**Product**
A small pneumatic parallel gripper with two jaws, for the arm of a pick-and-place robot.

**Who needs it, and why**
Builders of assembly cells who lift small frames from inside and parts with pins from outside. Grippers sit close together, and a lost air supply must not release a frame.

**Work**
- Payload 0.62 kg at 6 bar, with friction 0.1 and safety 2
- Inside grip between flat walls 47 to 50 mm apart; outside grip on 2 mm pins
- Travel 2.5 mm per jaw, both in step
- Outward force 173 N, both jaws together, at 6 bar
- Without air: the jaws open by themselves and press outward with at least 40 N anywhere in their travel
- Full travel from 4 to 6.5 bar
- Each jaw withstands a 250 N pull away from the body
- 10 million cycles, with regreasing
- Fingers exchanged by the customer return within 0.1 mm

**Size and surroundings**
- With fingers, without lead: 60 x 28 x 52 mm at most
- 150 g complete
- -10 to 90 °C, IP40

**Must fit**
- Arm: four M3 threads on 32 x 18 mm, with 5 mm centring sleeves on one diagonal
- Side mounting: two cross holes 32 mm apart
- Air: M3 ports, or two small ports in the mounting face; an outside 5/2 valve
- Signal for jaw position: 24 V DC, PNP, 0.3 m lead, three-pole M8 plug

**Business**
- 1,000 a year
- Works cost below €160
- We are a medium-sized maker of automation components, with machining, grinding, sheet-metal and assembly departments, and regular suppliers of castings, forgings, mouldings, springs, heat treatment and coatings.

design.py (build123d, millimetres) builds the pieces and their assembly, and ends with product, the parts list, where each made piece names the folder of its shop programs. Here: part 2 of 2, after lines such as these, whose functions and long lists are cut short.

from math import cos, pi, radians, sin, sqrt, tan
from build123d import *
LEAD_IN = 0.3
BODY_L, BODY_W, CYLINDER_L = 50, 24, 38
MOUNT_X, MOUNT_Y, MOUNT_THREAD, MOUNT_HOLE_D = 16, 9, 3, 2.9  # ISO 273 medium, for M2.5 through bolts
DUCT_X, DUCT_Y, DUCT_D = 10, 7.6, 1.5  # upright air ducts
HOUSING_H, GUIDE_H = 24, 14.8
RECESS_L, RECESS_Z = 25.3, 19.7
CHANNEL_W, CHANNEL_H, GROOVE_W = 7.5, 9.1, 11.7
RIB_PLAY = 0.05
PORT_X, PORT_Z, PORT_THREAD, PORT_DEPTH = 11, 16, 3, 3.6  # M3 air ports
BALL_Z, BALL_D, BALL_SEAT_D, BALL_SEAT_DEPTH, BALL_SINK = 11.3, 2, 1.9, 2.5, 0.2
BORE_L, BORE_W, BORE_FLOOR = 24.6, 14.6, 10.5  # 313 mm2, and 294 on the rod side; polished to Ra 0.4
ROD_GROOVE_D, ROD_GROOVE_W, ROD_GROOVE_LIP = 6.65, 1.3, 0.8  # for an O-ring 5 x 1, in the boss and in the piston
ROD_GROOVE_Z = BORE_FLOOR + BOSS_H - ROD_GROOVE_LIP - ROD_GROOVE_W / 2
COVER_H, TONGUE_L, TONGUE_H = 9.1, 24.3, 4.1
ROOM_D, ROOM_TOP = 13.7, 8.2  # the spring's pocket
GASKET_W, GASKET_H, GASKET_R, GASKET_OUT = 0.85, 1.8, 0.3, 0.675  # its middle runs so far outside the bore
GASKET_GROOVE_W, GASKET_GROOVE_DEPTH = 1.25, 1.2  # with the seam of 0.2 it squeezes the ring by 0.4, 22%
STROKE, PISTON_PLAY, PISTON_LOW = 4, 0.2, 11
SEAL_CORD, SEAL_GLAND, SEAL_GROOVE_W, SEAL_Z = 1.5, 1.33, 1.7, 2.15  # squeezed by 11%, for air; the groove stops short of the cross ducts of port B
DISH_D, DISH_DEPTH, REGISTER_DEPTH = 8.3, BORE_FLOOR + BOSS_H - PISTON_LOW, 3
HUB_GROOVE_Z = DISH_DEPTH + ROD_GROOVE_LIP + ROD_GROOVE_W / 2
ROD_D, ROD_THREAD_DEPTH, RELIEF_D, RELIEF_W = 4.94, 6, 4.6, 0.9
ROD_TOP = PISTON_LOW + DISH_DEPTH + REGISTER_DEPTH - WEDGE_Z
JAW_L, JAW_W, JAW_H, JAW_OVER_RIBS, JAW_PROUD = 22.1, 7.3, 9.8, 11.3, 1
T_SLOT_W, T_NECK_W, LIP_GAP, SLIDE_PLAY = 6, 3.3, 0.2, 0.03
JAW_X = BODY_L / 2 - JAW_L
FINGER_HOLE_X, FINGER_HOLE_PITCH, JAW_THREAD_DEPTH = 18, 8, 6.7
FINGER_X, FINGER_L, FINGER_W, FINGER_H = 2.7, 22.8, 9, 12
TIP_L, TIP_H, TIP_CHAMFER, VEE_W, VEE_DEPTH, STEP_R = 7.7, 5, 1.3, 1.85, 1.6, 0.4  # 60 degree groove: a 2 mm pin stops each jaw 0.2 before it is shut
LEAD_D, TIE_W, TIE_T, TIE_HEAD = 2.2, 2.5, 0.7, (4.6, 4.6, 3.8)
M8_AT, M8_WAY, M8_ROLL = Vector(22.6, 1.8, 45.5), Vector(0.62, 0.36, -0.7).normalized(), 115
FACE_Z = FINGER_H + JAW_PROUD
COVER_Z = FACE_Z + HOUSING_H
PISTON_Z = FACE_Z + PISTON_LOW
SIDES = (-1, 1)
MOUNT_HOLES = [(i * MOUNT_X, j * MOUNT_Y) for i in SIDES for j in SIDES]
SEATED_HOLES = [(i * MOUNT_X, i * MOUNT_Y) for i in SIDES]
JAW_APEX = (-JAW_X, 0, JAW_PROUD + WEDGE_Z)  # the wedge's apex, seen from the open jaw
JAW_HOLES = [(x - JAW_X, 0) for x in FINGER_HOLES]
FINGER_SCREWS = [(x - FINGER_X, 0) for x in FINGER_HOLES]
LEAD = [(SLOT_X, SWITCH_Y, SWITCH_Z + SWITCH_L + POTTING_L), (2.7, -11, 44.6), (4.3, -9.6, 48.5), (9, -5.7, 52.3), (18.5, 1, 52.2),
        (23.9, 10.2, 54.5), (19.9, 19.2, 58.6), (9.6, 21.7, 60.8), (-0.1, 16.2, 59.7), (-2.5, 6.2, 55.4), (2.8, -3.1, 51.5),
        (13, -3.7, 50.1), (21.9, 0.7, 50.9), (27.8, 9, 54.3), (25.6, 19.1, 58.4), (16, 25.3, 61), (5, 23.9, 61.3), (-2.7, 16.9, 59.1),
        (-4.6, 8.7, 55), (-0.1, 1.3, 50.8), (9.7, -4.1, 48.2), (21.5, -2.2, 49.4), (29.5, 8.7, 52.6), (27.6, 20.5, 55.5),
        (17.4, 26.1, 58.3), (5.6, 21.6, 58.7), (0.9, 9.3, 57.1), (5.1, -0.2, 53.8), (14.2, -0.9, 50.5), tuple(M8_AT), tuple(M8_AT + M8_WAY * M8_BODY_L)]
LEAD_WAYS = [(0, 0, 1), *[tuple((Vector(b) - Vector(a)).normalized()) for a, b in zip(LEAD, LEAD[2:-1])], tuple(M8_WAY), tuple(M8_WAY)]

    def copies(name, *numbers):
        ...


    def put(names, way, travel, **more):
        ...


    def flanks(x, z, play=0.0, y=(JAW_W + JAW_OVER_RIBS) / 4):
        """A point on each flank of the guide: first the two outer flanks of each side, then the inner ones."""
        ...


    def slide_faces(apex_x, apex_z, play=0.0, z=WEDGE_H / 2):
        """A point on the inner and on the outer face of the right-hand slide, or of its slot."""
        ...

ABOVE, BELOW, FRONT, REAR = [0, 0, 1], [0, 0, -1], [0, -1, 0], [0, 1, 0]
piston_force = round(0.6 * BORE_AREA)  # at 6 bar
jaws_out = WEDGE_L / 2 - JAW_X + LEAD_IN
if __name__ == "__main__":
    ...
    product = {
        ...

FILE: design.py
        # Both jaws together, at mid stroke, with 15 N of seal drag and friction 0.17 (dry) to 0.1 (greased) in wedge and guide:
        # opening 235 to 295 N at 6 bar, and 55 to 70 N by the spring alone; closing 85 to 105 N at 6 bar, and 28 to 35 N at 4 bar.
        # The 60 degree V-tips grip by closing: they carry the weight by their form, and ask 61 N against a pull along the groove.
        "tools": [{"on": "Finger-1", "at": [FINGER_X + VEE_DEPTH, 0, TIP_H / 2], "payload_kg": 0.62}],
        # Air: 4 to 6.5 bar from an outside 5/2 valve to ports A and B; venting it is the stop. A pilot-operated non-return valve in port A's line,
        # packed with the gripper, then traps the air that helps the spring to keep a part gripped from inside.
        # 24 V DC, 50 mA, from the machine's input card through the M8 plug: pin 1 plus, pin 3 ground, pin 4 the switch's PNP output.
        # One three-core lead joins plug and switch. There is no motor, brake, board or fan.
        # The lead's jacket is polyurethane; its cores and their joints lie inside switch and plug
        "cables": [{"d": LEAD_D, "finish": "black rubber", "through": [["frame", at, way] for at, way in zip(LEAD, LEAD_WAYS)]}],
        "order": [
            {"put": ["Housing-1"]},
            put(["Sealing ball-1"], FRONT, 5),
            put(["Sealing ball-2"], REAR, 5),
            put(["Rod seal-1"], ABOVE, 20),  # all seals, the bore and the rod get silicone-free seal grease
            put(["Base jaw-1"], [1, 0, 0], 25),  # ribs and T-slots get PTFE grease
            put(["Base jaw-2"], [-1, 0, 0], 25),
            # Two stops hold the jaws 2.5 mm further out than open. The rod is 4 mm into its hole before the slides
            # meet the flared T-slots, and the wedge draws the jaws in as it goes home; here the jaws stand aside
            put(["Wedge hook-1"], BELOW, 25, aside={"Base jaw-1": [jaws_out, 0, 0], "Base jaw-2": [-jaws_out, 0, 0]}),
            {"group": "piston", "steps": [{"put": ["Piston-1"]}, put(copies("Magnet", 1, 2), BELOW, 5),  # both with the north pole outward
                                          put(["Hub seal-1"], BELOW, 8), put(["Piston seal-1"], BELOW, 8)]},
            put(["@piston"], ABOVE, 20),  # magnets toward the switch slots
            put(["Piston screw with thread lock-1"], ABOVE, 20),  # 1 N m
            put(copies("Cover sleeve", 1, 2), ABOVE, 8),
            put(["Spring-1"], ABOVE, 15),  # over the piston's hub
            {"group": "cover", "steps": [{"put": ["Spring cover-1"]}, put(["Cover gasket-1"], BELOW, 5)]},
            put(["@cover"], ABOVE, 30),  # its pocket takes 12 mm of the free spring; a press then holds it down against 62 N
            put(copies("Cover screw with thread lock", 1, 2, 3, 4), ABOVE, 18),  # 0.7 N m
            put(["Cover plate-1"], BELOW, 8),
            put(copies("Plate screw with thread lock", 1, 2, 3, 4), BELOW, 8),
            put(copies("Port plug", 1, 2, 3), REAR, 6),
            put(copies("Direct port plug", 1, 2), ABOVE, 6),
            put(["Type label-1", "Name label-1"], FRONT, 5),
            put(copies("Finger sleeve", 1, 2, 3, 4), BELOW, 6),
            put(copies("Finger", 1, 2), BELOW, 8),
            put(copies("Finger screw with thread lock", 1, 2, 3, 4), BELOW, 22),
            {"group": "switch", "steps": [{"put": ["Magnetic switch-1"]}, put(["Switch clamp screw-1"], REAR, 5)]},
            put(["@switch"], ABOVE, 35),
            put(["M8 plug-1", "M8 plug nut-1"], list(M8_WAY), 20),  # moulded on the switch's lead and comes with it; a step of its own
            {"put": ["Black cable tie-1", "White cable tie-1"], "in_place": "tied"},
        ],
        "show": [{"move": {"piston": at}, "seconds": 1} for at in (STROKE, 0) * 3],
        "stands": False,  # it can rest on its fingers, but works bolted to an arm
        "mounted": ["Spring cover-1"],
        "part_of": "pick-and-place robot",
        "spec": {
            "grams": 135,
            "ip": 40,
            "celsius": [-10, 90],
            "volts": 24,  # the switch only
            "mates": [["Spring cover-1", f"M{MOUNT_THREAD}"], ["Spring cover-1", f"holes {2 * MOUNT_X}"],
                      ["Housing-1", f"M{PORT_THREAD}"], ["Housing-1", f"holes {2 * MOUNT_X}"]],
            # 173 N is the opening force of both jaws together, at 6 bar with the spring.
            "work": [{"drive": "piston", "by": "fluid", "out": f"{side} jaw", "travel": 2.5, "newtons": 173 / 2, "rated": piston_force} for side in ("right", "left")],
            "loads": [{"in": "Housing-1", "bar": 6.5}, {"in": "Spring cover-1", "bar": 6.5},
                      {"on": "Base jaw-1", "newtons": 250, "way": BELOW, "at": [FINGER_HOLE_X, 0, FINGER_H]},
                      {"on": "Finger-1", "newtons": 173 / 2, "way": [-1, 0, 0], "at": [FINGER_X + FINGER_L, 0, TIP_H / 2]}],
            "flows": [
                {"of": "air", "bar": 6, "bore": 1.2, "in": [-PORT_X, 1 - BODY_W / 2, FACE_Z + PORT_Z], "out": [0, 0, COVER_Z + ROOM_TOP / 2], "open": {"piston": STROKE}},
                {"of": "air", "bar": 6, "bore": 1.2, "in": [PORT_X, 1 - BODY_W / 2, FACE_Z + PORT_Z], "out": [DISH_D, 0, PISTON_Z + STROKE / 2],
                 "open": {"piston": STROKE}},
            ],
        },
        # Sizes hold before anodising. At their limits, and anodised, the rod keeps 0.035 of play in housing and piston,
        # the slides 0.03 and the ground flanks 0.04, and no other flank binds.
        "tolerances": {
            "Housing": {"general": "ISO 2768-fH", "datums": [[MOUNT_X, 0, HOUSING_H], [0, 0, CHANNEL_H + 1], [*SEATED_HOLES[1], HOUSING_H - 1]],
                        "features": [{"at": [0, 0, CHANNEL_H + 1], "size": "H7", "ra": 0.4},
                                     {"at": [ROD_GROOVE_D / 2, 0, ROD_GROOVE_Z], "size": "H9", "ra": 0.8},
                                     {"at": [0, BODY_W / 2 - 1, RECESS_Z], "place": 0.02, "ra": 0.8},  # with the tongue, it sets the gasket's squeeze
                                     *[{"at": [0, j * BORE_W / 2, PORT_Z], "place": 0.02, "ra": 0.4} for j in SIDES],
                                     *[{"at": [i * BORE_L / 2, 0, PORT_Z], "size": "H9", "position": 0.04, "ra": 0.4} for i in SIDES],
                                     *[{"at": at, "place": 0.01, "ra": 0.8} for at in flanks(JAW_X + JAW_L / 2, 0, RIB_PLAY)],
                                     *[{"at": [DUCT_X, j * (BODY_W / 2 - 1), BALL_Z], "size": [0, 0.05]} for j in SIDES],
                                     *[{"at": [x, y, HOUSING_H - 1], "size": "H8", "position": 0.04} for x, y in SEATED_HOLES]]},
            "Spring cover": {"general": "ISO 2768-fH", "datums": [[MOUNT_X, 0, 0], *[[x, y, 1] for x, y in SEATED_HOLES]],
                             "features": [{"at": [0, BODY_W / 2 - 1, -TONGUE_H], "place": 0.02},
                                          {"at": [0, BORE_W / 2 + GASKET_OUT, GASKET_GROOVE_DEPTH - TONGUE_H], "place": 0.03, "ra": 1.6},
                                          *[{"at": [x, y, COVER_H / 2], "position": 0.05} for x, y in MOUNT_HOLES],  # M2.5 through bolts pass these
                                          *[{"at": [x, y, z], "size": "H8", "position": 0.04} for x, y in SEATED_HOLES for z in (1, COVER_H - 1)]]},
            "Piston": {"general": "ISO 2768-fH", "datums": [[0, BORE_W / 2 - 2, 0], [0, 0, DISH_DEPTH + REGISTER_DEPTH - LEAD_IN]],
                       "features": [{"at": [0, 0, DISH_DEPTH + REGISTER_DEPTH - LEAD_IN], "size": "H9"},
                                    {"at": [ROD_GROOVE_D / 2, 0, HUB_GROOVE_Z], "size": "H9", "ra": 0.8},
                                    *[{"at": [0, j * (BORE_W / 2 - SEAL_GLAND), SEAL_Z], "place": 0.02, "ra": 0.8} for j in SIDES],
                                    *[{"at": [i * (BORE_L / 2 - SEAL_GLAND), 0, SEAL_Z], "size": "js9", "position": 0.04, "ra": 0.8} for i in SIDES]]},
            "Wedge hook": {"general": "ISO 2768-fH", "datums": [[ROD_D / 2, 0, ROD_TOP / 2], [ROD_D / 2 - 2 * LEAD_IN, 0, ROD_TOP]],
                           "features": [{"at": [ROD_D / 2, 0, ROD_TOP / 2], "size": "h6", "ra": 0.2},
                                        *[{"at": [i * x, y, z], "place": 0.007, "ra": 0.4} for i in SIDES for x, y, z in slide_faces(0, 0)]]},
            "Base jaw": {"general": "ISO 2768-fH", "datums": [[FINGER_HOLE_X - JAW_X, 0, 0], *[[x, y, 1] for x, y in JAW_HOLES]],
                         "features": [*[{"at": [x, y, 1], "size": "H7", "position": 0.02} for x, y in JAW_HOLES],
                                      *[{"at": at, "place": 0.007, "ra": 0.4} for at in flanks(JAW_L / 2, JAW_PROUD)[:4]],
                                      *[{"at": at, "place": 0.02, "ra": 0.8} for at in flanks(JAW_L / 2, JAW_PROUD)[4:]],
                                      *[{"at": at, "place": 0.007, "ra": 0.4} for at in slide_faces(-JAW_X, JAW_APEX[2], SLIDE_PLAY)]]},
            "Finger": {"general": "ISO 2768-fH", "datums": [[FINGER_HOLE_X - FINGER_X, 0, FINGER_H], *[[x, y, FINGER_H - 1] for x, y in FINGER_SCREWS]],
                       "features": [*[{"at": [x, y, FINGER_H - 1], "size": "H9", "position": 0.04} for x, y in FINGER_SCREWS],
                                    *[{"at": [VEE_DEPTH / 2, 0, TIP_H / 2 + j * VEE_W / 4], "place": 0.05} for j in SIDES]]},  # so that a pin stops the jaws
        },
    }
